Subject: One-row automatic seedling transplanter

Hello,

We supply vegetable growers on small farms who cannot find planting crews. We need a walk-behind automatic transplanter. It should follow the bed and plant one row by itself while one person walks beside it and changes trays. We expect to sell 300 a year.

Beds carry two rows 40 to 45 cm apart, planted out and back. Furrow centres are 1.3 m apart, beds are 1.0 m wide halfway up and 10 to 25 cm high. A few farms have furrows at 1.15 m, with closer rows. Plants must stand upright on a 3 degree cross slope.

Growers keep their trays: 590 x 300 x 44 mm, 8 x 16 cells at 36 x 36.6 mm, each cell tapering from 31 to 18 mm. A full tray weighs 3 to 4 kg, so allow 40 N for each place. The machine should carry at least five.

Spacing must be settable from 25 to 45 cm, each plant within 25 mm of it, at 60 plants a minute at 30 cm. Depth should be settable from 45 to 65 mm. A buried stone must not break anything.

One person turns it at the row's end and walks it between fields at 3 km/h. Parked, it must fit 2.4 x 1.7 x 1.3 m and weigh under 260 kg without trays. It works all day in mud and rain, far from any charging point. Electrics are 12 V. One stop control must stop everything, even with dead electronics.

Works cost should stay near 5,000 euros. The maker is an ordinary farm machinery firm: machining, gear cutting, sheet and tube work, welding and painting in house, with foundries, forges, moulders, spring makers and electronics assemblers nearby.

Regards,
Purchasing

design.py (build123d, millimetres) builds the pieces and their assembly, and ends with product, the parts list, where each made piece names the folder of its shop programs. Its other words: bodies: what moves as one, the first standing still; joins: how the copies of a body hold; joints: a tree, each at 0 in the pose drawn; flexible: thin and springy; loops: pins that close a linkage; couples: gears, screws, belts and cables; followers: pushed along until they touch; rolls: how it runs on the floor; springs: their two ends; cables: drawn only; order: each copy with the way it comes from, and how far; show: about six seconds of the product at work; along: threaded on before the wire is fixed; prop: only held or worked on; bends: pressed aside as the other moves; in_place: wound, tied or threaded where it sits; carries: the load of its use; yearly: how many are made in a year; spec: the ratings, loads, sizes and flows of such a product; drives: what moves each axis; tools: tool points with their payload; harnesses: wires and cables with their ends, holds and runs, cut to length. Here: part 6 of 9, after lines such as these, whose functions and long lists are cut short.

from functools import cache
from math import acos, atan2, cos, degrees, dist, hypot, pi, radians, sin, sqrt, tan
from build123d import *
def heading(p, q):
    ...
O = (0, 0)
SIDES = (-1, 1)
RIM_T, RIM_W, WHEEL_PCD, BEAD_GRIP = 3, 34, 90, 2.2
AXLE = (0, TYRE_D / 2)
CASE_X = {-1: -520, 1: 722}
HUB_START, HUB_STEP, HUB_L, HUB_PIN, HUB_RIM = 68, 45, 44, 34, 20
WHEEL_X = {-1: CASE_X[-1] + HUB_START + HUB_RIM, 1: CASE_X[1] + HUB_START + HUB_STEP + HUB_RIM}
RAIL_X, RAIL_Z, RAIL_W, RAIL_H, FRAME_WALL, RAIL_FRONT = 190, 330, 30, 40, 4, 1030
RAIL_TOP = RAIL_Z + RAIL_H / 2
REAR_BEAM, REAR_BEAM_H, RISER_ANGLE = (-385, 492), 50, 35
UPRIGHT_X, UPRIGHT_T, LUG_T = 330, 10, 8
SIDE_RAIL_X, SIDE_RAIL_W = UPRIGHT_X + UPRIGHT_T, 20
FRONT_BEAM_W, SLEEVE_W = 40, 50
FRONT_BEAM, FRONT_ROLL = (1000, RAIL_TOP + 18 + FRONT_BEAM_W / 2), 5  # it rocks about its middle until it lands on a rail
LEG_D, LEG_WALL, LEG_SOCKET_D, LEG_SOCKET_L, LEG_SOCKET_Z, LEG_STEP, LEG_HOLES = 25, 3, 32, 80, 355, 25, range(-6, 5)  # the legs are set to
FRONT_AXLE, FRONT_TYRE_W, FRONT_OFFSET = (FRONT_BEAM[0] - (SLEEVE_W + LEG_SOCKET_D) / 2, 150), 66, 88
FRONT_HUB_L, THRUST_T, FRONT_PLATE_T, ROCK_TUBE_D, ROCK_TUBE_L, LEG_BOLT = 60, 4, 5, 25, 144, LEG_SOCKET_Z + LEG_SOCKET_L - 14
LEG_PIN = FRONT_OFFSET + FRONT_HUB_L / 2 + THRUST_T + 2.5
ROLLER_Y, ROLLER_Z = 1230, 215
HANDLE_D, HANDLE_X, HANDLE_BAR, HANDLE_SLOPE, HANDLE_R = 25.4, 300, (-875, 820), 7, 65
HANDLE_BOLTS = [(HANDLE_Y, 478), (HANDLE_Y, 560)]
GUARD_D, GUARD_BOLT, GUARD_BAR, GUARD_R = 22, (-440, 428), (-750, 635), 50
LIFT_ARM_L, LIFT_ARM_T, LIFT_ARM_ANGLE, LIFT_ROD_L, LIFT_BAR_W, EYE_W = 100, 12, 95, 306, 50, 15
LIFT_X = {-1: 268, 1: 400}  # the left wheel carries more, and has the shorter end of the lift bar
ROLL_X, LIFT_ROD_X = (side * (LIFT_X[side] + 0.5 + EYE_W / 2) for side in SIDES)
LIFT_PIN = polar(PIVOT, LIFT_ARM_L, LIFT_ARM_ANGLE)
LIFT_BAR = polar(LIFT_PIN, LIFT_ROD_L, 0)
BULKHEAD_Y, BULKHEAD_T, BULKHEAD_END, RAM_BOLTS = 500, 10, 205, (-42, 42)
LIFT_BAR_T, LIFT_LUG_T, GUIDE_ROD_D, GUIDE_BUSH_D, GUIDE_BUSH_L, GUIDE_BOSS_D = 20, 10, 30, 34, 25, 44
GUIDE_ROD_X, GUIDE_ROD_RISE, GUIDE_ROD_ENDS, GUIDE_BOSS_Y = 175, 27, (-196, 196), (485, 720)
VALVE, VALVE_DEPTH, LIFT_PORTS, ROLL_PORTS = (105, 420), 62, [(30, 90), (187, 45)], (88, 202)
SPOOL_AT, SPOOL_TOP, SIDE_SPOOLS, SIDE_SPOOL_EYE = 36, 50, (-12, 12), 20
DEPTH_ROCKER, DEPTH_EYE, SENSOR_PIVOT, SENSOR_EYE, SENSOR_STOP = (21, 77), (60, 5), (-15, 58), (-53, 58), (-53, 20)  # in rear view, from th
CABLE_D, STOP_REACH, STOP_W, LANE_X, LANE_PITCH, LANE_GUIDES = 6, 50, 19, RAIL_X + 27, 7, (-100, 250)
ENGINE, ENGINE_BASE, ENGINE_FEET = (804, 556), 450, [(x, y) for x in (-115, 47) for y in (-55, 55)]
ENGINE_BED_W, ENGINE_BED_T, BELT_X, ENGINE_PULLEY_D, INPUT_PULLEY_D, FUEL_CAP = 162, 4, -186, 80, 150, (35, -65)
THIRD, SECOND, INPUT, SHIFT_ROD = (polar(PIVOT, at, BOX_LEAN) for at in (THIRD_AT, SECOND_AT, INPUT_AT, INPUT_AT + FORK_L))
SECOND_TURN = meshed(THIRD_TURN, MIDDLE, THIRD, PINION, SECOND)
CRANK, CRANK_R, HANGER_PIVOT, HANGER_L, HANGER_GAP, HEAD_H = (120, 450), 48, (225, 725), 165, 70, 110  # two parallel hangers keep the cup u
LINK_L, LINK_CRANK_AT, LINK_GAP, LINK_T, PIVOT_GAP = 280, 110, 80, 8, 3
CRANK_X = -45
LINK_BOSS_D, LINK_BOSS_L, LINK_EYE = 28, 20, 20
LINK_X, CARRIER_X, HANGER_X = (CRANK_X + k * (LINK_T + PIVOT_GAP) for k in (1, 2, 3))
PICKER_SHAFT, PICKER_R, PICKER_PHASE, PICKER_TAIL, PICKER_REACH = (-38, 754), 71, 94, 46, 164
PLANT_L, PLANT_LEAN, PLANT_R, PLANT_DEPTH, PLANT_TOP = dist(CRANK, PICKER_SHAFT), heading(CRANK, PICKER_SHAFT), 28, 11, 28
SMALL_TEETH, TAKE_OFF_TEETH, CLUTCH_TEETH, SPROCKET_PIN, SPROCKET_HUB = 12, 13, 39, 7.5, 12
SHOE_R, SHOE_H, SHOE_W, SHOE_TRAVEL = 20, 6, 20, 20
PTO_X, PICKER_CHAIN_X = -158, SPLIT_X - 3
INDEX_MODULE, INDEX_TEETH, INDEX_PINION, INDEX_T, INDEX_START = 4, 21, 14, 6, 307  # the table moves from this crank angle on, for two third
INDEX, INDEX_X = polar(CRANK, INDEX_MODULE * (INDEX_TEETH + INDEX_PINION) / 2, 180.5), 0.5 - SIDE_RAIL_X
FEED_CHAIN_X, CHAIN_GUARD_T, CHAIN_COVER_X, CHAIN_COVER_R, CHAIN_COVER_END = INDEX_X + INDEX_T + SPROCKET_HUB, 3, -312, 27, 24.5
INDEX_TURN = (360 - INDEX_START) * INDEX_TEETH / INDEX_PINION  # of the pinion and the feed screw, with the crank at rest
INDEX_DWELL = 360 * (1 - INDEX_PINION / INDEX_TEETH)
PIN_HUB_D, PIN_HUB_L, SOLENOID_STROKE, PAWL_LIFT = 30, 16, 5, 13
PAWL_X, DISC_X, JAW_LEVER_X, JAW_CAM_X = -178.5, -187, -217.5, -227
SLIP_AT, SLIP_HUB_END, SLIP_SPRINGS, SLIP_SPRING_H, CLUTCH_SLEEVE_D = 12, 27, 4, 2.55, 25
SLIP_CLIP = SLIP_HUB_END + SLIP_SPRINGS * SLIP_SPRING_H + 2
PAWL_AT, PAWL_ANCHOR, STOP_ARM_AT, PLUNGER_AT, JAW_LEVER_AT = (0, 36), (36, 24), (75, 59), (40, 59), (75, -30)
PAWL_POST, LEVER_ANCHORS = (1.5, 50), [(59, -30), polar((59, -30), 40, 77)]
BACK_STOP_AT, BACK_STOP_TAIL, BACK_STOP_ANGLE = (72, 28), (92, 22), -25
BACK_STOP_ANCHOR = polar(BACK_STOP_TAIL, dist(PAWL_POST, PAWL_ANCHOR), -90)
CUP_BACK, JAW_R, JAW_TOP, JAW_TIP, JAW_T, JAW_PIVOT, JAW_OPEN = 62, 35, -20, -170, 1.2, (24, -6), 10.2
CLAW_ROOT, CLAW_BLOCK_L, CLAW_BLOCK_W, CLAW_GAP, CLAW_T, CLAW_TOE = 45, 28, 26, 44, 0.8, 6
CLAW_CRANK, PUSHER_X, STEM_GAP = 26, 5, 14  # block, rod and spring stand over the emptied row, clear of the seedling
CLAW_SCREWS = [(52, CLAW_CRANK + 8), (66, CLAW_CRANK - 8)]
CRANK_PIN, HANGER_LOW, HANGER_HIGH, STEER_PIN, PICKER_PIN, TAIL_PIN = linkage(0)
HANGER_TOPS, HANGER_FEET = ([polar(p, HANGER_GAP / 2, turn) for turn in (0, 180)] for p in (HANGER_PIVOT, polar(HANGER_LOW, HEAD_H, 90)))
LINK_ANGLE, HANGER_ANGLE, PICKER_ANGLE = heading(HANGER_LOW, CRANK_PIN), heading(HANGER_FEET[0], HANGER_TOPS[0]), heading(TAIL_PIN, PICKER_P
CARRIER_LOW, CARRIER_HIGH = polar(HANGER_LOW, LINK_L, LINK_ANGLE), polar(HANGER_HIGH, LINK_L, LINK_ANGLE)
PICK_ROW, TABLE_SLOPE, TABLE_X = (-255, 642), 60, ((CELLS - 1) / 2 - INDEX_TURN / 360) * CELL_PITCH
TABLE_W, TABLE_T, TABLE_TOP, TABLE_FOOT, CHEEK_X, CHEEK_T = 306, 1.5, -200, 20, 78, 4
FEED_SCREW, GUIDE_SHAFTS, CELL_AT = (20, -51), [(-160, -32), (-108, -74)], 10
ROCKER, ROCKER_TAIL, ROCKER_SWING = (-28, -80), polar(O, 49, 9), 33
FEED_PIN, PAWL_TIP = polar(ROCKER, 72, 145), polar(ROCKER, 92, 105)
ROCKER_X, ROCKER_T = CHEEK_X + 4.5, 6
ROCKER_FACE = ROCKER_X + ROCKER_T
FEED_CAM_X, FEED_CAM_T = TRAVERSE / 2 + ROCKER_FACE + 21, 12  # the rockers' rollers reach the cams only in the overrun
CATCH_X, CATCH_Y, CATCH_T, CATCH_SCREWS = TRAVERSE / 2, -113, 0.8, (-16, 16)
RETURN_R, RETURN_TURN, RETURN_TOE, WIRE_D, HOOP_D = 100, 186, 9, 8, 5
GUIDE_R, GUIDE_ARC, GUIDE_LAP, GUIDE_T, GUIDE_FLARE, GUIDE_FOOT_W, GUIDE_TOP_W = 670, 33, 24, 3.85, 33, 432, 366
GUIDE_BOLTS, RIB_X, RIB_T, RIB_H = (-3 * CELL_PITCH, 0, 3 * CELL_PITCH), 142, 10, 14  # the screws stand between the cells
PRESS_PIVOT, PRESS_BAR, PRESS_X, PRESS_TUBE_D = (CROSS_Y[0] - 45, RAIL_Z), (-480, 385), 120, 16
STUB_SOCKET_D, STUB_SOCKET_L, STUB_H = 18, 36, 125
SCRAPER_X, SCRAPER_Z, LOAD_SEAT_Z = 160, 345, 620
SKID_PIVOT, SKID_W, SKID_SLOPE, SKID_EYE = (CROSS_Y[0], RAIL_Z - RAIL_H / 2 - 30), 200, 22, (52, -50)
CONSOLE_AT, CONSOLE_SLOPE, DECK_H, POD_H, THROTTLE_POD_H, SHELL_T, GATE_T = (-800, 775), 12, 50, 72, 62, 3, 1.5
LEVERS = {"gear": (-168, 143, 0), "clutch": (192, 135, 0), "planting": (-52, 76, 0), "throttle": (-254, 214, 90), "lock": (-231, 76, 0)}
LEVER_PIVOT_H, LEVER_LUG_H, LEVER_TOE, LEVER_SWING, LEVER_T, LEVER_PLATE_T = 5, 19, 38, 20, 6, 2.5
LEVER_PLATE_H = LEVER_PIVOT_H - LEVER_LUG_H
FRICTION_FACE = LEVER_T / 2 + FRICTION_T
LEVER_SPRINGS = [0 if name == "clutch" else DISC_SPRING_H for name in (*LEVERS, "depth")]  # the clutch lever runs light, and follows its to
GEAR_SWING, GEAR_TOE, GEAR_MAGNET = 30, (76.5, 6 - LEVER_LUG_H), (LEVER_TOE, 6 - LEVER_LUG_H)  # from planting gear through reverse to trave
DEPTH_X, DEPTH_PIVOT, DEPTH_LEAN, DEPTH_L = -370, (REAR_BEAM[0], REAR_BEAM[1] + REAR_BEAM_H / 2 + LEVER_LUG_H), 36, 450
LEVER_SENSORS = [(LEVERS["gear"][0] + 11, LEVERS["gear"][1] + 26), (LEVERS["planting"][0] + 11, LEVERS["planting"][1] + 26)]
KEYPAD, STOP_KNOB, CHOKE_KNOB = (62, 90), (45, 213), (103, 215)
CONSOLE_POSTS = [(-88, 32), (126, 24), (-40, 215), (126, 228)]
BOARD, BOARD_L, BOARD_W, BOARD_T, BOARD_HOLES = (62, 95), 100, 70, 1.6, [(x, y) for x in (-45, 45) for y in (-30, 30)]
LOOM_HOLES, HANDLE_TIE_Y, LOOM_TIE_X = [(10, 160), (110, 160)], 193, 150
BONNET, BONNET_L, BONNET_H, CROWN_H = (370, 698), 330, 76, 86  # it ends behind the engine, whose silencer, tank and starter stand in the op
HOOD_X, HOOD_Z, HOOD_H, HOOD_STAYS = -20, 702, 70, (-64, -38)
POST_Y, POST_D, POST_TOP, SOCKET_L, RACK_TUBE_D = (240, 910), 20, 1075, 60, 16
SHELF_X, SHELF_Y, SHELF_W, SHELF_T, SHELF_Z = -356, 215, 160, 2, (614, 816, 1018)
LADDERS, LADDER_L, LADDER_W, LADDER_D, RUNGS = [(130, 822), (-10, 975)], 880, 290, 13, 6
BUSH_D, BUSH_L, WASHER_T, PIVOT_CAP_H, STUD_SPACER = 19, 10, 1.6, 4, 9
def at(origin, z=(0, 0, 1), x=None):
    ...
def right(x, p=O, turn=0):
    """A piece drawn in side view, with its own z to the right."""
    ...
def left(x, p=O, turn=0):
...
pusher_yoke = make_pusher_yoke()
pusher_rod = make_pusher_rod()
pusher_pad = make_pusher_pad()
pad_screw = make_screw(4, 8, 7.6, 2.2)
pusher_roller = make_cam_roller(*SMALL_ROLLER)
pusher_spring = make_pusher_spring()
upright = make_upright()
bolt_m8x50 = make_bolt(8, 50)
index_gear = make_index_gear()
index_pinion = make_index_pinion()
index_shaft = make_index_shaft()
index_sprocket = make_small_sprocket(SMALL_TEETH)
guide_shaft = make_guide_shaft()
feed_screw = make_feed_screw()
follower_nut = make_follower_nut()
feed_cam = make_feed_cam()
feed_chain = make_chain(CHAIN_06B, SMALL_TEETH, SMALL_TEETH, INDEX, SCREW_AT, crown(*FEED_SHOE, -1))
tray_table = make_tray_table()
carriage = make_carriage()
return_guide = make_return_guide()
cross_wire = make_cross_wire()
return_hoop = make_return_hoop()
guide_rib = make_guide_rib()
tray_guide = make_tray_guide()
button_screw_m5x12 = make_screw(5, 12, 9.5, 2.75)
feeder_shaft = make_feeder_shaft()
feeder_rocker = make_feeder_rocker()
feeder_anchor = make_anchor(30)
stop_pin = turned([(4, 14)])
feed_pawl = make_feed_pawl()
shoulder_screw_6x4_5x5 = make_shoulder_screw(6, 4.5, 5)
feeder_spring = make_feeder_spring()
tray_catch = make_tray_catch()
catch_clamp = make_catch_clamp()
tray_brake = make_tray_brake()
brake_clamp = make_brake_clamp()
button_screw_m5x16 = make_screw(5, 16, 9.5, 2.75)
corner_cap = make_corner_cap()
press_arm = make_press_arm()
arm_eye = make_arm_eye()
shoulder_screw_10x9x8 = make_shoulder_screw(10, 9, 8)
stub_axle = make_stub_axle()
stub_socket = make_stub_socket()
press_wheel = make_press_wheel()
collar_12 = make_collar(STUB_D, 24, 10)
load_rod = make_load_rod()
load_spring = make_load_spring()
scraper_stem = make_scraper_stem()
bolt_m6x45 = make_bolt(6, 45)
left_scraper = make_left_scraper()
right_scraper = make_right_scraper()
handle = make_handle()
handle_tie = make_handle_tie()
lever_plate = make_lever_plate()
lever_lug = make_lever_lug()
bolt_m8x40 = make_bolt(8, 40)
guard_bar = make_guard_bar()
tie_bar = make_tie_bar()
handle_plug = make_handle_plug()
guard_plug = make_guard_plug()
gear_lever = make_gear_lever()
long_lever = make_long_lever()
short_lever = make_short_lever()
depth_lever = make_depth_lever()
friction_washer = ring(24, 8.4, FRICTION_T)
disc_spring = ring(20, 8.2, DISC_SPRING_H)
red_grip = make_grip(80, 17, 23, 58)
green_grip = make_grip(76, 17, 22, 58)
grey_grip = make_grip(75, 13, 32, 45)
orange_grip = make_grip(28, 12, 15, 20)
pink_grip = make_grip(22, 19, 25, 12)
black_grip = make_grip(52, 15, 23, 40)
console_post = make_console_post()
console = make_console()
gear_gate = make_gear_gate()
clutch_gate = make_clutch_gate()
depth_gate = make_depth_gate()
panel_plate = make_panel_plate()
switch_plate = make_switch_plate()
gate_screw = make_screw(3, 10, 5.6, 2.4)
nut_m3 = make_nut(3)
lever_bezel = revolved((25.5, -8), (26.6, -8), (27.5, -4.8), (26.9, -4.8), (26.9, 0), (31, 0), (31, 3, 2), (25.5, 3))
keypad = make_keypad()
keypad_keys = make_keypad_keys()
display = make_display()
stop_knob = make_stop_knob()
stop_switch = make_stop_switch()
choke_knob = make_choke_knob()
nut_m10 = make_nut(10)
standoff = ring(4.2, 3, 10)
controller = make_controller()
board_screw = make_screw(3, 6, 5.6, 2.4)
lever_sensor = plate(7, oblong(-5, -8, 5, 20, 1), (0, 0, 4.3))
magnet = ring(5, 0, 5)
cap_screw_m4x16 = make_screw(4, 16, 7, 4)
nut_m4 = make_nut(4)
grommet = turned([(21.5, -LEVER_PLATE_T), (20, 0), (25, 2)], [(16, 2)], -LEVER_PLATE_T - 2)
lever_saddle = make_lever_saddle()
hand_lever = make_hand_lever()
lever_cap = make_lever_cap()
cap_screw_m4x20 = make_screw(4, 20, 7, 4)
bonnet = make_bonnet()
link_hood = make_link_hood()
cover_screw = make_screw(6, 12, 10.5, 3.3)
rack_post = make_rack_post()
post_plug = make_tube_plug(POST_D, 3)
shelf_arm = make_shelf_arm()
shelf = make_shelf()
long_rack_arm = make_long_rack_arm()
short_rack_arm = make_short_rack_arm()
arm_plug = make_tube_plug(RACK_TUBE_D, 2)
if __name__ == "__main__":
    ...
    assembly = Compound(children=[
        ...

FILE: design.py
        *[right(WHEEL_X[side] + RIM_T, AXLE) * Pos(*p) * Pos(Z=-2 * RIM_T) * FLIP * nut_m8 for side in SIDES for p in RIM_BOLTS],  # Nut M8
        *[HUBS[2] * Pos(*p, HUB_RIM - RIM_T - 10) * FLIP * bolt_m8x12 for p in WHEEL_BOLTS],  # Bolt M8x12
        *[facing(side, LEG_X[side] - side * 45, FRONT_BEAM) * front_sleeve for side in SIDES],  # Front sleeve
        *[facing(side, LEG_X[side], FRONT_AXLE, 90) * front_leg for side in SIDES],  # Front leg
        *[Pos(LEG_X[side], FRONT_AXLE[0], LEG_SOCKET_Z) * leg_socket for side in SIDES],  # Leg socket
        *[Pos(LEG_X[side], FRONT_AXLE[0], FRONT_AXLE[1] + LEG_PATH[0][0]) * FLIP * leg_plug for side in SIDES],  # Leg plug
        *[facing(side, LEG_X[side], FRONT_AXLE) * Pos(*LEG_PATH[-1]) * FLIP * leg_plug for side in SIDES],  # Leg plug
        *[facing(-side, LEG_X[side] - side * LEG_SOCKET_D / 2, (FRONT_AXLE[0], LEG_BOLT)) * bolt_m8x45 for side in SIDES],  # Bolt M8x45
        ROCK_PIN * Pos(Z=0.5) * rock_tube,  # Rock tube-1
        *[ROCK_PIN * Pos(Z=0.5 + z) * rock_bush for z in (0, ROCK_TUBE_L - 20)],  # Rock bush
        ROCK_PIN * shoulder_screw_16x150x18,  # Shoulder screw 16x150x18-1
        *[forward(LEG_X[side], FRONT_BEAM[0] + SLEEVE_W / 2, FRONT_BEAM[1]) * roller_arm for side in SIDES],  # Roller arm
        *[Pos(LEG_X[side], ROLLER_Y, FRONT_BEAM[1] - SOCKET_L / 2) * socket for side in SIDES],  # Socket
        *[Pos(LEG_X[side] - side * 30, FRONT_BEAM[0], FRONT_BEAM[1] + SLEEVE_W / 2) * bolt_m8x60 for side in SIDES],  # Bolt M8x60
        *[Pos(LEG_X[side] - side * 30, FRONT_BEAM[0], FRONT_BEAM[1] + SLEEVE_W / 2) * Pos(Z=-SLEEVE_W) * FLIP * nut_m8 for side in SIDES],  # Nut M8
        *[right(WHEEL_X[side], FRONT_AXLE) * front_wheel for side in SIDES],  # Front wheel
        *[right(WHEEL_X[side], FRONT_AXLE) * front_tyre for side in SIDES],  # Front tyre
        *[facing(-side, WHEEL_X[side] - side * FRONT_HUB_L / 2, FRONT_AXLE) * thrust_ring for side in SIDES],  # Thrust ring
        *[facing(side, WHEEL_X[side] + side * FRONT_HUB_L / 2, FRONT_AXLE) * thrust_ring for side in SIDES],  # Thrust ring
        *[facing(side, LEG_X[side], FRONT_AXLE, 90) * Pos(Z=LEG_PIN) * Rot(X=90) * spring_pin_5x30 for side in SIDES],  # Spring pin 5x30
        *[Pos(LEG_X[side], ROLLER_Y, ROLLER_Z - 16) * roller_stem for side in SIDES],  # Roller stem
        *[Pos(LEG_X[side], ROLLER_Y, ROLLER_Z) * guide_roller for side in SIDES],  # Guide roller
        *[Pos(LEG_X[side], ROLLER_Y, ROLLER_Z + z) * collar_20 for side in SIDES for z in (-12, 100.5)],  # Collar 20
        *[right(LEG_X[side] + 12.7, (ROLLER_Y, FRONT_BEAM[1] + SOCKET_L / 2 - 15)) * bolt_m6x35 for side in SIDES],  # Bolt M6x35
        *[right(LEG_X[side] + 12.7, (ROLLER_Y, FRONT_BEAM[1] + SOCKET_L / 2 - 15)) * Pos(Z=-25.4) * FLIP * nut_m6 for side in SIDES],  # Nut M6
        # Lift and roll
        backward(0, BULKHEAD_Y, LIFT_PIN[1]) * lift_cylinder,  # Lift cylinder-1
        forward(0, BULKHEAD_Y, LIFT_PIN[1]) * lift_ram,  # Lift ram-1
        *[forward(x, BULKHEAD_Y + BULKHEAD_T, LIFT_PIN[1] + z) * bolt_m8x25 for x in (-16, 16) for z in RAM_BOLTS],  # Bolt M8x25
        Pos(0, LIFT_BAR[0], LIFT_BAR[1] - LIFT_BAR_T / 2) * lift_bar,  # Lift bar-1
        *[backward(GUIDE_ROD_X, LIFT_BAR[0] + y, GUIDE_ROD_Z) * lift_lug for y in (-LIFT_BAR_W / 2, LIFT_BAR_W / 2 + LIFT_LUG_T)],  # Lift lug
        Pos(0, LIFT_BAR[0], LIFT_BAR[1] - 20) * shoulder_screw_16x40x18,  # Shoulder screw 16x40x18-1
        Pos(0, LIFT_BAR[0], LIFT_BAR[1] - 20) * FLIP * nut_m12,  # Nut M12-1
        forward(GUIDE_ROD_X, LIFT_BAR[0], GUIDE_ROD_Z) * guide_rod,  # Guide rod-1
        *[Pos(GUIDE_ROD_X, LIFT_BAR[0] + side * GUIDE_ROD_PIN, GUIDE_ROD_Z) * spring_pin_5x50 for side in SIDES],  # Spring pin 5x50
        backward(GUIDE_ROD_X, ENGINE[0] - ENGINE_BED_W / 2, GUIDE_ROD_Z) * guide_bracket,  # Guide bracket-1
        *[forward(GUIDE_ROD_X, y, GUIDE_ROD_Z) * guide_boss for y in GUIDE_BOSS_Y],  # Guide boss
        *[forward(GUIDE_ROD_X, y, GUIDE_ROD_Z) * guide_bush for y in GUIDE_BOSS_Y],  # Guide bush
        right(LIFT_ROD_X - EYE_W / 2, LIFT_PIN) * lift_rod,  # Lift rod-1
        right(ROLL_X, LIFT_PIN) * roll_cylinder,  # Roll cylinder-1
        right(ROLL_X, LIFT_PIN) * roll_ram,  # Roll ram-1
        *[facing(side, side * LIFT_X[side], p) * shoulder_screw_16x16x12 for p in (LIFT_PIN, LIFT_BAR) for side in SIDES],  # Shoulder screw 16x16x12
        ON_VALVE * valve_block,  # Valve block-1
        Pos(VALVE[0], BULKHEAD_Y - SPOOL_AT, VALVE[1]) * valve_spool,  # Valve spool-1
        *[right(VALVE[0] + 9, (BULKHEAD_Y - STOP_REACH, VALVE[1] + z)) * valve_spool for z in SIDE_SPOOLS],  # Valve spool
        right(BULKHEAD_END, (BULKHEAD_Y, VALVE[1])) * valve_stop,  # Valve stop-1
        ON_VALVE * Pos(*DEPTH_ROCKER) * stop_arm_post,  # Stop arm post-2
        ON_VALVE * Pos(Z=SPOOL_AT - 9.5) * depth_rocker,  # Depth rocker-1
        ON_VALVE * Pos(*SENSOR_STOP, SPOOL_AT - 3.5) * Rot(X=90) * sheath_lug,  # Sheath lug-1
        ON_VALVE * Pos(Z=SPOOL_AT - 3) * sensor_lever,  # Sensor lever-1
        *[ON_VALVE * Pos(*p, SPOOL_AT - z) * shoulder_screw_8x7x6 for p, z in ((DEPTH_ROCKER, 10), (SENSOR_PIVOT, 3.5))],  # Shoulder screw 8x7x6
        *[forward(VALVE[0] + x, BULKHEAD_Y + BULKHEAD_T, VALVE[1]) * bolt_m8x20 for x in (-22, 22)],  # Bolt M8x20
        SKID * sensor_skid,  # Sensor skid-1
        *[facing(side, side * (SKID_W / 2 - 2.5), SKID_PIVOT) * shoulder_screw_10x3x8 for side in SIDES],  # Shoulder screw 10x3x8
        # Planting case and one-turn clutch
        in_case(-1, 0, CRANK, PLANT_LEAN) * left_planting_case,  # Left planting case-1
        in_case(1, 0, CRANK, PLANT_LEAN) * right_planting_case,  # Right planting case-1
        right(0, CRANK) * planting_shaft,  # Planting shaft-1
        right(0, PICKER_SHAFT) * picker_shaft,  # Picker shaft-1
        *[in_case(-1, PLANT_DEPTH, p) * bearing_6002_inner for p in (CRANK, PICKER_SHAFT)],  # Bearing 6002 inner
        *[in_case(-1, PLANT_DEPTH, p) * bearing_6002_outer for p in (CRANK, PICKER_SHAFT)],  # Bearing 6002 outer
        *[in_case(1, PLANT_DEPTH, p) * bearing_6002_inner for p in (CRANK, PICKER_SHAFT)],  # Bearing 6002 inner
        *[in_case(1, PLANT_DEPTH, p) * bearing_6002_outer for p in (CRANK, PICKER_SHAFT)],  # Bearing 6002 outer
        *[in_case(side, PLANT_TOP - 7, p) * shaft_seal for side, p in ((-1, CRANK), (1, CRANK), (1, PICKER_SHAFT))],  # Shaft seal
        *[right(PICKER_CHAIN_X, p) * small_sprocket for p in (CRANK, PICKER_SHAFT)],  # Small sprocket
        *[forward(PICKER_CHAIN_X + SPROCKET_PIN, *p) * spring_pin_5x26 for p in (CRANK, PICKER_SHAFT)],  # Spring pin 5x26
        right(PICKER_CHAIN_X, CRANK, PLANT_LEAN) * picker_chain,  # Picker chain-1
        right(PAWL_X, CRANK) * clutch_sleeve,  # Clutch sleeve-1
        right(PTO_X - 2.5, CRANK) * clutch_sprocket,  # Clutch sprocket-1
        right(PAWL_X + SLIP_AT, CRANK) * slip_hub,  # Slip hub-1
        *[facing((-1) ** k, PAWL_X + SLIP_HUB_END + (k + k % 2) * SLIP_SPRING_H, CRANK) * slip_spring for k in range(SLIP_SPRINGS)],  # Slip spring
        right(PAWL_X + SLIP_CLIP - 2, CRANK) * support_washer,  # Support washer-1
        right(PAWL_X + SLIP_CLIP, CRANK) * circlip,  # Circlip-1
        right(PAWL_X, CRANK) * ratchet,  # Ratchet-1
        *[right(PAWL_X + x, CRANK) * bush for x in (0, SLIP_CLIP + 4 - BUSH_L)],  # Bush
        right(PAWL_X + SLIP_CLIP + 4.5, CRANK) * collar_15,  # Collar 15-1
        right(PTO_X, CRANK, heading(CRANK, SECOND)) * planting_chain,  # Planting chain-1
        right(DISC_X, CRANK) * clutch_disc,  # Clutch disc-1
        right(JAW_CAM_X, CRANK) * jaw_cam,  # Jaw cam-1
        right(CRANK_X, CRANK, 90) * cup_crank,  # Cup crank-1
        right(CRANK_X, PICKER_SHAFT, PICKER_PHASE) * picker_crank,  # Picker crank-1
        *[left(x, p) * pin_hub for x, p in ((DISC_X, CRANK), (JAW_CAM_X, CRANK), (CRANK_X, CRANK), (CRANK_X, PICKER_SHAFT))],  # Pin hub
        *[forward(x, *p) * spring_pin_5x30 for x, p in ((DISC_PIN_X, CRANK), (CAM_PIN_X, CRANK), (CRANK_PIN_X, CRANK), (CRANK_PIN_X, PICKER_SHAFT))],  # Spring pin 5x30
        right(PAWL_X, by_crank(PAWL_AT)) * clutch_pawl,  # Clutch pawl-1
        *[right(PAWL_X - 0.5, by_crank(p)) * shoulder_screw_8x7x6 for p in (PAWL_AT, STOP_ARM_AT)],  # Shoulder screw 8x7x6
        right(PAWL_X, by_crank(PAWL_POST)) * short_anchor,  # Short anchor-1
        right(DISC_X, by_crank(PAWL_ANCHOR)) * long_anchor,  # Long anchor-1
        right(DISC_X, by_crank(CLUTCH_STOP)) * clutch_stop,  # Clutch stop-1
        toward(*PAWL_SPRING) * pawl_spring,  # Pawl spring-1
        right(PAWL_X, by_crank(STOP_ARM_AT)) * stop_arm,  # Stop arm-1
        right(CLUTCH_BRACKET_X, by_crank(BACK_STOP_AT)) * back_stop_post,  # Back stop post-1
        right(DISC_X + 1, CRANK) * back_stop,  # Back stop-1
        right(DISC_X + 0.5, by_crank(BACK_STOP_AT)) * shoulder_screw_8x7x6,  # Shoulder screw 8x7x6-5
        left(DISC_X + 6, by_crank(BACK_STOP_TAIL)) * short_anchor,  # Short anchor-2
        right(DISC_X - 22.5, by_crank(BACK_STOP_ANCHOR)) * long_anchor,  # Long anchor-2
        toward(*BACK_STOP_SPRING) * pawl_spring,  # Pawl spring-2
        right(PAWL_X + 3, by_crank(PLUNGER_AT)) * solenoid,  # Solenoid-1
        right(PAWL_X + 3, by_crank(PLUNGER_AT)) * plunger,  # Plunger-1
        right(PAWL_X + 3, by_crank(PLUNGER_AT)) * spring_pin_5x14,  # Spring pin 5x14-1
        *[left(CLUTCH_BRACKET_X - 6, by_crank(p)) * bolt_m5x12 for p in SOLENOID_SCREWS],  # Bolt M5x12
        right(JAW_LEVER_X, by_crank(JAW_LEVER_AT)) * jaw_lever,  # Jaw lever-1
        left(JAW_LEVER_X, by_crank((0, JAW_LEVER_AT[1]))) * cam_roller,  # Cam roller-1
        *[right(JAW_LEVER_X + 6 + k * WASHER_T, by_crank((0, JAW_LEVER_AT[1]))) * washer_m6 for k in range(2)],  # Washer M6
        right(JAW_LEVER_X + 6 + 2 * WASHER_T, by_crank((0, JAW_LEVER_AT[1]))) * roller_nut,  # Roller nut-1
        left(CLUTCH_BRACKET_X - 6, by_crank(JAW_LEVER_AT)) * shoulder_screw_8x7x6,  # Shoulder screw 8x7x6-6
        # Cup linkage and picker
        right(LINK_X, HANGER_LOW, LINK_ANGLE) * lower_link,  # Lower link-1
        right(LINK_X, HANGER_HIGH, LINK_ANGLE) * upper_link,  # Upper link-1
        *[right(HANGER_X, p, HANGER_ANGLE) * hanger for p in HANGER_FEET],  # Hanger
        right(CARRIER_X, HANGER_LOW) * link_head,  # Link head-1
        right(CARRIER_X, CARRIER_LOW, 90) * carrier,  # Carrier-1
        right(CARRIER_X, STEER_PIN, heading(STEER_PIN, TAIL_PIN)) * steering_link,  # Steering link-1
        PICKER * Pos(Z=LINK_X) * picker_arm,  # Picker arm-1
        *[pivot * Pos(Z=-PIVOT_GAP) * pivot_spacer for pivot in LINK_PIVOTS + [PICKER * Pos(Z=LINK_X)]],  # Pivot spacer
        *[pivot * Pos(Z=LINK_BOSS_L if k < 6 else 7) * pivot_cap for k, pivot in enumerate(LINK_PIVOTS)],  # Pivot cap
        *[pivot * Pos(Z=LINK_BOSS_L + PIVOT_CAP_H) * bolt_m8x35 for pivot in LINK_PIVOTS[:6]],  # Bolt M8x35
        *[pivot * Pos(Z=7 + PIVOT_CAP_H) * bolt_m8x22 for pivot in LINK_PIVOTS[6:]],  # Bolt M8x22
        *[pivot * bearing_608_inner for pivot in LINK_PIVOTS + [PICKER * Pos(Z=LINK_X)]],  # Bearing 608 inner
        *[pivot * bearing_608_outer for pivot in LINK_PIVOTS + [PICKER * Pos(Z=LINK_X)]],  # Bearing 608 outer
        *[pivot * link_boss for pivot in WIDE_PIVOTS[:4] + WIDE_PIVOTS[6:]],  # Link boss
        *[pivot * carrier_boss for pivot in WIDE_PIVOTS[4:6]],  # Carrier boss
        *[pivot * Pos(Z=7) * ring_spacer for pivot in WIDE_PIVOTS],  # Ring spacer
        *[pivot * Pos(Z=LINK_BOSS_L - 7) * bearing_608_inner for pivot in WIDE_PIVOTS],  # Bearing 608 inner
        *[pivot * Pos(Z=LINK_BOSS_L - 7) * bearing_608_outer for pivot in WIDE_PIVOTS],  # Bearing 608 outer
        *[pivot * Pos(Z=-PIVOT_GAP) * pivot_spacer for pivot in HANGER_PIVOTS],  # Pivot spacer
        *[pivot * link_boss for pivot in HANGER_PIVOTS],  # Link boss
        *[pivot * Pos(Z=z) * bearing_608_inner for z in (0, LINK_BOSS_L - 7) for pivot in HANGER_PIVOTS],  # Bearing 608 inner
        *[pivot * Pos(Z=z) * bearing_608_outer for z in (0, LINK_BOSS_L - 7) for pivot in HANGER_PIVOTS],  # Bearing 608 outer
        *[pivot * Pos(Z=7) * ring_spacer for pivot in HANGER_PIVOTS],  # Ring spacer
        *[pivot * Pos(Z=LINK_BOSS_L) * pivot_cap for pivot in HANGER_PIVOTS],  # Pivot cap
        *[pivot * Pos(Z=LINK_BOSS_L + PIVOT_CAP_H) * bolt_m8x35 for pivot in HANGER_PIVOTS],  # Bolt M8x35
        CUP * Pos(Z=12) * cup_frame,  # Cup frame-1
        CUP * Pos(Z=4) * funnel,  # Funnel-1
        *[half * Rot(Y=90) * jaw for half in JAWS],  # Jaw
        *[half * at((JAW_R, 0, JAW_TOP), (1, 0, 0), (0, 0, -1)) * jaw_yoke for half in JAWS],  # Jaw yoke
        *[half * at((JAW_PIVOT[0], side * (CUP_FRAME_W - CUP_FRAME_T), JAW_PIVOT[1]), (0, -side, 0)) * shoulder_screw_5x4_5x4 for half in JAWS for side in SIDES],  # Shoulder screw 5x4.5x4
        *[CUP * at((x, -JAW_R, JAW_TOP - 15), (0, -1, 0)) * short_anchor for x in (-20, 20)],  # Short anchor
        CUP * right(40) * cup_stop,  # Cup stop-1
        toward(*JAW_SPRING) * jaw_spring,  # Jaw spring-1
        toward(*LEVER_SPRING) * jaw_spring,  # Jaw spring-2
        left(JAW_LEVER_X + 4.5, by_crank(LEVER_ANCHORS[0])) * short_anchor,  # Short anchor-5
        left(CLUTCH_BRACKET_X, by_crank(LEVER_ANCHORS[1])) * long_anchor,  # Long anchor-3
        right(0, PICKER_PIN, PICKER_PHASE) * picker_pin,  # Picker pin-1
        right(PUSHER_CAM_X, PICKER_PIN) * pusher_cam,  # Pusher cam-1
        right(CRANK_X + LINK_T / 2, PICKER_PIN, PICKER_PHASE) * Rot(X=90) * spring_pin_3x20,  # Spring pin 3x20-1
        PICKER * claw_block,  # Claw block-1
        PICKER * Pos(Z=-CLAW_GAP / 2 - CLAW_T) * left_claw,  # Left claw-1
        PICKER * Pos(Z=CLAW_GAP / 2) * right_claw,  # Right claw-1
        *[PICKER * Pos(*p, LINK_X + LINK_T) * claw_spacer for p in CLAW_SCREWS],  # Claw spacer
        *[PICKER * Pos(*p, CLAW_GAP / 2 + CLAW_T) * cap_screw_m4x55 for p in CLAW_SCREWS],  # Cap screw M4x55
        PICKER * Pos(Z=YOKE_X) * pusher_yoke,  # Pusher yoke-1
        PICKER * Pos(0, CLAW_CRANK, PUSHER_X) * Rot(Y=90) * pusher_rod,  # Pusher rod-1
        PICKER * Rot(Y=90) * Pos(Z=PUSHER_END) * pusher_pad,  # Pusher pad-1
        PICKER * Pos(PUSHER_END + PAD_T, CLAW_CRANK, PUSHER_X) * Rot(Y=90) * pad_screw,  # Pad screw-1
        PICKER * Pos(PUSHER_PIN, 0, YOKE_X) * FLIP * pusher_roller,  # Pusher roller-1
        toward(*PUSHER_SPRING) * pusher_spring,  # Pusher spring-1
        # Tray table and row feeder
        *[slab(side, UPRIGHT_X, UPRIGHT_T, SCREW_AT) * upright for side in SIDES],  # Upright
        *[slab(side, UPRIGHT_X, BUSH_L, SCREW_AT) * bush for side in SIDES],  # Bush
        *[left(-SIDE_RAIL_X - SIDE_RAIL_W, p) * bolt_m8x50 for p in TABLE_BOLTS],  # Bolt M8x50
        *[right(LUG_T - UPRIGHT_X, p) * nut_m8 for p in TABLE_BOLTS],  # Nut M8
        *[right(SIDE_RAIL_X, p) * bolt_m8x30 for p in TABLE_BOLTS],  # Bolt M8x30
        *[right(SIDE_RAIL_X, p) * Pos(Z=-18) * FLIP * nut_m8 for p in TABLE_BOLTS],  # Nut M8
        *[right(0, on_table(p)) * guide_shaft for p in GUIDE_SHAFTS],  # Guide shaft
        *[facing(side, side * (UPRIGHT_X + UPRIGHT_T), on_table(p)) * bolt_m8x20 for side in SIDES for p in GUIDE_SHAFTS],  # Bolt M8x20
        right(0, SCREW_AT) * feed_screw,  # Feed screw-1

        TABLE * Pos(*FEED_SCREW, CHEEK_T - CHEEK_X) * Rot(Z=90) * follower_nut,  # Follower nut-1
        *[TABLE * Pos(*p, -CHEEK_X) * FLIP * bolt_m5x12 for p in NUT_SCREWS],  # Bolt M5x12
        *[slab(side, UPRIGHT_X + UPRIGHT_T + 0.5, 12, SCREW_AT) * collar_15 for side in SIDES],  # Collar 15
        *[slab(side, FEED_CAM_X, FEED_CAM_T, SCREW_AT, INDEX_TURN - TABLE_SLOPE) * feed_cam for side in SIDES],  # Feed cam
        *[slab(side, FEED_CAM_X + FEED_CAM_T, PIN_HUB_L, SCREW_AT) * pin_hub for side in SIDES],  # Pin hub
        *[forward(side * (FEED_CAM_X + FEED_CAM_T + PIN_HUB_L / 2), *SCREW_AT) * spring_pin_5x30 for side in SIDES],  # Spring pin 5x30
        right(INDEX_X, CRANK, heading(CRANK, INDEX) + INDEX_START - INDEX_DWELL / 2) * index_gear,  # Index gear-1
        right(INDEX_X, INDEX, heading(INDEX, CRANK) + INDEX_TURN) * index_pinion,  # Index pinion-1
        right(0, INDEX) * index_shaft,  # Index shaft-1
        right(INDEX_X + INDEX_T, CRANK) * pin_hub,  # Pin hub-7
        forward(INDEX_PIN_X, *CRANK) * spring_pin_5x30,  # Spring pin 5x30-10
        left(FEED_CHAIN_X, INDEX) * index_sprocket,  # Index sprocket-1
        right(FEED_CHAIN_X, SCREW_AT) * small_sprocket,  # Small sprocket-3
        *[forward(FEED_CHAIN_X + side * SPROCKET_PIN, *p) * spring_pin_5x26 for side, p in zip(SIDES, (INDEX, SCREW_AT))],  # Spring pin 5x26
        right(FEED_CHAIN_X, INDEX, FEED_LEAN) * feed_chain,  # Feed chain-1
        FLOOR * Pos(Z=-TABLE_T) * tray_table,  # Tray table-1
        FLOOR * Pos(Z=-TABLE_T - CHEEK_T) * carriage,  # Carriage-1
        *[TABLE * Pos(0, RETURN_PATH[0][1], side * (TABLE_W - WIRE_D) / 2) * Rot(X=side * RETURN_TOE) * Pos(Y=-RETURN_PATH[0][1]) * return_guide for side in SIDES],  # Return guide
        *[TABLE * Pos(*toed(p), -CROSS_WIRE_L / 2) * cross_wire for p in CROSS_WIRES],  # Cross wire
        TABLE * Pos(*toed(on_return(100, (WIRE_D - HOOP_D) / 2))) * Rot(Z=RETURN_END - 180) * Rot(Y=90) * return_hoop,  # Return hoop-1
        *[TABLE * Pos(*p, side * (CHEEK_X - 3) - BUSH_L / 2) * bush for side in SIDES for p in (*GUIDE_SHAFTS, ROCKER)],  # Bush
        *[TABLE * Pos(TABLE_TOP, -TABLE_T, side * RIB_X - RIB_T / 2) * guide_rib for side in SIDES],  # Guide rib
        GUIDE * tray_guide,  # Tray guide-1
        *[GUIDE * place * corner_cap for place in GUIDE_CORNERS],  # Corner cap
        BRAKE * tray_brake,  # Tray brake-1
        BRAKE * Pos(Z=-3) * brake_clamp,  # Brake clamp-1
        *[FLOOR * Pos(x, TABLE_TOP + GUIDE_LAP / 2) * button_screw_m5x16 for x in GUIDE_BOLTS],  # Button screw M5x16
        *[BRAKE * Pos(x, 0, -3) * FLIP * nut_m5 for x in GUIDE_BOLTS],  # Nut M5
        *[GUIDE * place * button_screw_m5x12 for place in RIB_SCREWS],  # Button screw M5x12
        TABLE * Pos(*ROCKER) * feeder_shaft,  # Feeder shaft-1
        *[TABLE * Pos(*ROCKER, side * (ROCKER_X + ROCKER_T / 2) - ROCKER_T / 2) * feeder_rocker for side in SIDES],  # Feeder rocker
        *[place * stud_spacer for place in FEED_ROLLERS],  # Stud spacer
        *[place * Pos(Z=STUD_SPACER) * cam_roller for place in FEED_ROLLERS],  # Cam roller
        *[TABLE * Pos(*ROCKER, side * (ROCKER_FACE + PIN_HUB_L / 2) - PIN_HUB_L / 2) * pin_hub for side in SIDES],  # Pin hub
        *[TABLE * Pos(*ROCKER, side * (ROCKER_FACE + PIN_HUB_L / 2)) * Rot(Y=90) * spring_pin_5x30 for side in SIDES],  # Spring pin 5x30
        *[TABLE * at((*FEEDER_ANCHOR, side * (FEED_PAWL_X - 16)), (0, 0, side)) * feeder_anchor for side in SIDES],  # Feeder anchor
        *[TABLE * at((*FEEDER_STOP, side * (CHEEK_X - CHEEK_T)), (0, 0, side)) * stop_pin for side in SIDES],  # Stop pin
        *[TABLE * at((*PAWL_STOP, side * ROCKER_X), (0, 0, side)) * stop_pin for side in SIDES],  # Stop pin
        *[TABLE * Pos(*FEED_PIN, side * (FEED_PAWL_X + 2) - 2) * feed_pawl for side in SIDES],  # Feed pawl
        *[TABLE * at((*TAIL_ANCHOR, side * FEED_PAWL_X), (0, 0, side)) * short_anchor for side in SIDES],  # Short anchor
        *[TABLE * at((*FEED_PIN, side * ROCKER_FACE), (0, 0, side)) * shoulder_screw_6x4_5x5 for side in SIDES],  # Shoulder screw 6x4.5x5
        *[toward(*ends) * feeder_spring for ends in FEEDER_SPRINGS],  # Feeder spring
        *[place * Pos(Z=-TABLE_T - CATCH_T) * tray_catch for place in CATCHES],  # Tray catch
        *[place * Pos(Z=-TABLE_T - CATCH_T - 3) * catch_clamp for place in CATCHES],  # Catch clamp
        *[place * Pos(X=x) * button_screw_m5x12 for place in CATCHES for x in CATCH_SCREWS],  # Button screw M5x12
        *[place * Pos(x, 0, -TABLE_T - CATCH_T - 3) * FLIP * nut_m5 for place in CATCHES for x in CATCH_SCREWS],  # Nut M5
        # Press wheels and scrapers
        Pos(0, *PRESS_PIVOT) * Rot(X=PRESS_ANGLE) * press_arm,  # Press arm-1
        *[slab(side, PRESS_X - 4, 8, PRESS_PIVOT, PRESS_ANGLE) * arm_eye for side in SIDES],  # Arm eye
        *[facing(side, side * (PRESS_X - 4.5), PRESS_PIVOT) * shoulder_screw_10x9x8 for side in SIDES],  # Shoulder screw 10x9x8
        *[stub * stub_axle for stub in STUBS],  # Stub axle
        *[stub * Pos(Z=STUB_H - STUB_SOCKET_L) * stub_socket for stub in STUBS],  # Stub socket
        *[stub * Pos(Z=STUB_H - STUB_SOCKET_L / 2) * Rot(X=90) * spring_pin_5x26 for stub in STUBS],  # Spring pin 5x26
        *[place * press_wheel for place in PRESS_WHEELS],  # Press wheel
        *[place * Pos(Z=z) * collar_12 for place in PRESS_WHEELS for z in (-30, 20)],  # Collar 12
        Pos(0, PRESS_BAR[0], LOAD_ROD_Z) * load_rod,  # Load rod-1
        right(0, (PRESS_BAR[0], LOAD_SEAT_Z + 34)) * spring_pin_4x24,  # Spring pin 4x24-4
        toward(*LOAD_SPRING) * load_spring,  # Load spring-1
        *[backward(side * SCRAPER_X, REAR_BEAM[0] - RAIL_W / 2, SCRAPER_Z) * scraper_stem for side in SIDES],  # Scraper stem
        *[backward(side * SCRAPER_X, REAR_BEAM[0] - RAIL_W / 2 - 6, REAR_BEAM[1] + z) * bolt_m6x45 for side in SIDES for z in (-11, 11)],  # Bolt M6x45
        *[backward(side * SCRAPER_X, REAR_BEAM[0] - RAIL_W / 2 - 6, REAR_BEAM[1] + z) * Pos(Z=-36) * FLIP * nut_m6 for side in SIDES for z in (-11, 11)],  # Nut M6
        backward(-SCRAPER_X, REAR_BEAM[0] - RAIL_W / 2 - 6, SCRAPER_Z) * left_scraper,  # Left scraper-1
        backward(SCRAPER_X, REAR_BEAM[0] - RAIL_W / 2 - 6, SCRAPER_Z) * right_scraper,  # Right scraper-1
        *[backward(side * SCRAPER_X, REAR_BEAM[0] - RAIL_W / 2 - 9, SCRAPER_Z + z) * bolt_m6x10 for side in SIDES for z in (-8, 12)],  # Bolt M6x10
        # Handle, levers and console
        Pos() * handle,  # Handle-1
        CONSOLE * right(HANDLE_D / 2 - HANDLE_X, (HANDLE_TIE_Y, LEVER_PLATE_H - LEVER_PLATE_T - 12.5)) * handle_tie,  # Handle tie-1
        on_console(O, LEVER_PLATE_H - LEVER_PLATE_T) * lever_plate,  # Lever plate-1
        *[place * Pos(Z=-FRICTION_FACE - LEVER_T) * lever_lug for place in LEVER_PLACES],  # Lever lug
        *[facing(-side, side * (HANDLE_X - HANDLE_D / 2), p) * bolt_m8x40 for side in SIDES for p in HANDLE_BOLTS],  # Bolt M8x40
        *[facing(-side, side * (HANDLE_X - HANDLE_D / 2), p) * Pos(Z=-30.4) * FLIP * nut_m8 for side in SIDES for p in HANDLE_BOLTS],  # Nut M8
        Pos() * guard_bar,  # Guard bar-1
        right(0, GUARD_BOLT) * tie_bar,  # Tie bar-1
        *[facing(side, side * (HANDLE_X + HANDLE_D / 2 + 5), GUARD_BOLT) * bolt_m8x40 for side in SIDES],  # Bolt M8x40
        *[Pos(*HANDLE_PATH[end]) * handle_plug for end in (0, -1)],  # Handle plug
        *[Pos(*GUARD_PATH[end]) * Rot(X=heading(GUARD_BOLT, GUARD_BAR) - 90) * guard_plug for end in (0, -1)],  # Guard plug
        LEVER_POSES[0] * Pos(Z=-3) * gear_lever,  # Gear lever-1
        *[place * Pos(Z=-3) * long_lever for place in LEVER_POSES[1:3]],  # Long lever
        *[place * Pos(Z=-3) * short_lever for place in LEVER_POSES[3:5]],  # Short lever
        LEVER_POSES[5] * Pos(Z=-3) * depth_lever,  # Depth lever-1
        *[place * Pos(Z=-FRICTION_FACE) * friction_washer for place in LEVER_PLACES],  # Friction washer
        *[place * Pos(Z=LEVER_T / 2) * friction_washer for place in LEVER_PLACES],  # Friction washer
        *[place * Pos(Z=FRICTION_FACE) * disc_spring for place, h in zip(LEVER_PLACES, LEVER_SPRINGS) if h],  # Disc spring
        *[place * Pos(Z=FRICTION_FACE + h) * bolt_m8x25 for place, h in zip(LEVER_PLACES, LEVER_SPRINGS)],  # Bolt M8x25
        *[place * Pos(Z=-FRICTION_FACE - LEVER_T) * FLIP * nut_m8 for place in LEVER_PLACES],  # Nut M8
        LEVER_POSES[0] * Pos(Y=160) * Rot(X=-90) * red_grip,  # Red grip-1
        LEVER_POSES[1] * Pos(Y=160) * Rot(X=-90) * green_grip,  # Green grip-1
        LEVER_POSES[2] * Pos(Y=160) * Rot(X=-90) * grey_grip,  # Grey grip-1
        LEVER_POSES[3] * Pos(Y=92) * Rot(X=-90) * orange_grip,  # Orange grip-1
        LEVER_POSES[4] * Pos(Y=92) * Rot(X=-90) * pink_grip,  # Pink grip-1
        LEVER_POSES[5] * Pos(Y=DEPTH_L) * Rot(X=-90) * black_grip,  # Black grip-1
        *[on_console(p, LEVER_PLATE_H) * console_post for p in CONSOLE_POSTS],  # Console post
        *[on_console(p, LEVER_PLATE_H - LEVER_PLATE_T) * FLIP * bolt_m5x10 for p in CONSOLE_POSTS],  # Bolt M5x10
        CONSOLE * console,  # Console-1
        on_console(O, POD_H) * gear_gate,  # Gear gate-1
        on_console(O, POD_H) * clutch_gate,  # Clutch gate-1
        on_console(O, DECK_H) * depth_gate,  # Depth gate-1
        on_console(O, DECK_H) * panel_plate,  # Panel plate-1
        on_console(O, DECK_H) * switch_plate,  # Switch plate-1
        *[on_console(p, PANEL_H) * button_screw_m5x12 for p in CONSOLE_POSTS],  # Button screw M5x12
        *[place * Pos(Z=GATE_T) * gate_screw for place in GATE_FIXINGS],  # Gate screw
        *[place * Pos(Z=-SHELL_T) * FLIP * nut_m3 for place in GATE_FIXINGS],  # Nut M3
        on_console(LEVERS["planting"][:2], PANEL_H) * lever_bezel,  # Lever bezel-1
        on_console(KEYPAD, PANEL_H) * keypad,  # Keypad-1
        on_console(KEYPAD, PANEL_H + 7) * keypad_keys,  # Keypad keys-1
        on_console(KEYPAD, PANEL_H + 7) * display,  # Display-1
        on_console(STOP_KNOB, PANEL_H) * stop_knob,  # Stop knob-1
        on_console(STOP_KNOB, DECK_H - SHELL_T) * stop_switch,  # Stop switch-1
        on_console(CHOKE_KNOB, PANEL_H) * choke_knob,  # Choke knob-1
        on_console(CHOKE_KNOB, DECK_H - SHELL_T) * FLIP * nut_m10,  # Nut M10-1
        *[on_console(BOARD, LEVER_PLATE_H - LEVER_PLATE_T) * Pos(*p) * standoff for p in BOARD_HOLES],  # Standoff
        on_console(BOARD, LEVER_PLATE_H + 7.5) * controller,  # Controller-1
        *[on_console(BOARD, LEVER_PLATE_H + 9.1) * Pos(*p) * board_screw for p in BOARD_HOLES],  # Board screw
        *[on_console(p, LEVER_PLATE_H) * lever_sensor for p in LEVER_SENSORS],  # Lever sensor
        *[LEVER_POSES[k] * Pos(*p, LEVER_T / 2 - 5) * magnet for k, p in ((0, GEAR_MAGNET), (2, (LEVER_TOE, 0)))],  # Magnet
        *[on_console(p, LEVER_PLATE_H + 7) * cap_screw_m4x16 for p in LEVER_SENSORS],  # Cap screw M4x16
        *[on_console(p, LEVER_PLATE_H - LEVER_PLATE_T) * FLIP * nut_m4 for p in LEVER_SENSORS],  # Nut M4
        *[on_console(p, LEVER_PLATE_H) * grommet for p in LOOM_HOLES],  # Grommet
        *[place * lever_saddle for place in HAND_LEVERS],  # Lever saddle
        *[place * hand_lever for place in HAND_LEVERS],  # Hand lever
        *[place * lever_cap for place in HAND_LEVERS],  # Lever cap
        *[place * at((0, 10, z), (0, 1, 0)) * cap_screw_m4x20 for place in HAND_LEVERS for z in (-16.5, 16.5)],  # Cap screw M4x20
        # Nuts of the front axle
        ROCK_PIN * Pos(Z=-ENGINE_BED_T) * FLIP * nut_m12,  # Nut M12-2
        *[facing(side, LEG_X[side] + side * LEG_SOCKET_D / 2, (FRONT_AXLE[0], LEG_BOLT)) * nut_m8 for side in SIDES],  # Nut M8
        # Chain shoes and feed chain cover
        right(PTO_X - SPROCKET_PIN, SECOND, SECOND_TURN) * Rot(Y=90) * spring_pin_5x26,  # Spring pin 5x26-8
        right(SHOE_BRACKET_X, PLANTING_SHOE_AT) * shoe_bracket,  # Shoe bracket-1
        *[place * chain_shoe for place in SHOES],  # Chain shoe
        *[place * slot_cover for place in SLOT_COVERS],  # Slot cover
        *[SHOES[k] * Pos(Z=z) * washer_m5 for k, z in ((0, SHOE_W), (2, -1))],  # Washer M5
        *[SHOES[k] * Pos(Z=z) * bolt_m5x35 for k, z in ((0, SHOE_W + 1), (2, SHOE_W))],  # Bolt M5x35
        SLOT_COVERS[0] * Pos(Z=1.5) * bolt_m5x45,  # Bolt M5x45-1
        *[place * nut_m5 for place in (SHOES[0] * Pos(Z=-6) * FLIP, SLOT_COVERS[1] * Pos(Z=1.5), SHOES[2] * Pos(Z=-CHAIN_GUARD_T - 1) * FLIP)],  # Nut M5
        *[right(CHAIN_GUARD_T - SIDE_RAIL_X, INDEX, FEED_LEAN) * Pos(*p) * chain_cover_stay for p in CHAIN_COVER_STAYS],  # Chain cover stay
        right(CHAIN_COVER_X, INDEX, FEED_LEAN) * chain_cover,  # Chain cover-1
        right(-UPRIGHT_X, SCREW_AT, FEED_LEAN) * right(CHAIN_COVER_END) * chain_cover_end,  # Chain cover end-1
        *[right(CHAIN_COVER_X + 1.2, INDEX, FEED_LEAN) * Pos(*p) * bolt_m6x10 for p in CHAIN_COVER_STAYS],  # Bolt M6x10
        # Grease screws of the chain cases
        *[left(CASE_X[side] - CASE_FLOOR - 24, AXLE) * bolt_m6x10 for side in SIDES],  # Bolt M6x10

        # Covers and spare-tray rack
        Pos(0, *BONNET) * bonnet,  # Bonnet-1
        Pos(HOOD_X, HANGER_PIVOT[0], HOOD_Z) * link_hood,  # Link hood-1
        *[place * large_washer for place in COVER_SCREWS],  # Large washer
        *[place * Pos(Z=WASHER_T) * cover_screw for place in COVER_SCREWS],  # Cover screw
        *[Pos(-RAIL_X, y, RAIL_TOP) * rack_post for y in POST_Y],  # Rack post
        *[Pos(-RAIL_X, y, POST_TOP) * FLIP * post_plug for y in POST_Y],  # Post plug
        *[left(-RAIL_X - 12.7, (y, RAIL_TOP + SOCKET_L - 15)) * bolt_m6x35 for y in POST_Y],  # Bolt M6x35
        *[left(-RAIL_X - 12.7, (y, RAIL_TOP + SOCKET_L - 15)) * Pos(Z=-25.4) * FLIP * nut_m6 for y in POST_Y],  # Nut M6
        *[left(-RAIL_X - POST_D / 2, (y, z - SHELF_T - RACK_TUBE_D / 2)) * shelf_arm for y in POST_Y for z in SHELF_Z],  # Shelf arm
        *[Pos(SHELF_X, SHELF_Y, z - SHELF_T) * shelf for z in SHELF_Z],  # Shelf
        *[right(POST_D / 2 - RAIL_X, (y, LADDERS[0][1] - (LADDER_D + RACK_TUBE_D) / 2)) * long_rack_arm for y in POST_Y],  # Long rack arm
        *[right(POST_D / 2 - RAIL_X, (y, LADDERS[1][1] - (LADDER_D + RACK_TUBE_D) / 2)) * short_rack_arm for y in POST_Y],  # Short rack arm
        *[right(SHELF_X - SHELF_W / 2, (y, z - SHELF_T - RACK_TUBE_D / 2)) * arm_plug for y in POST_Y for z in SHELF_Z],  # Arm plug
        *[left(x + (LADDER_W + POST_D) / 2, (y, z - (LADDER_D + RACK_TUBE_D) / 2)) * arm_plug for x, z in LADDERS for y in POST_Y],  # Arm plug
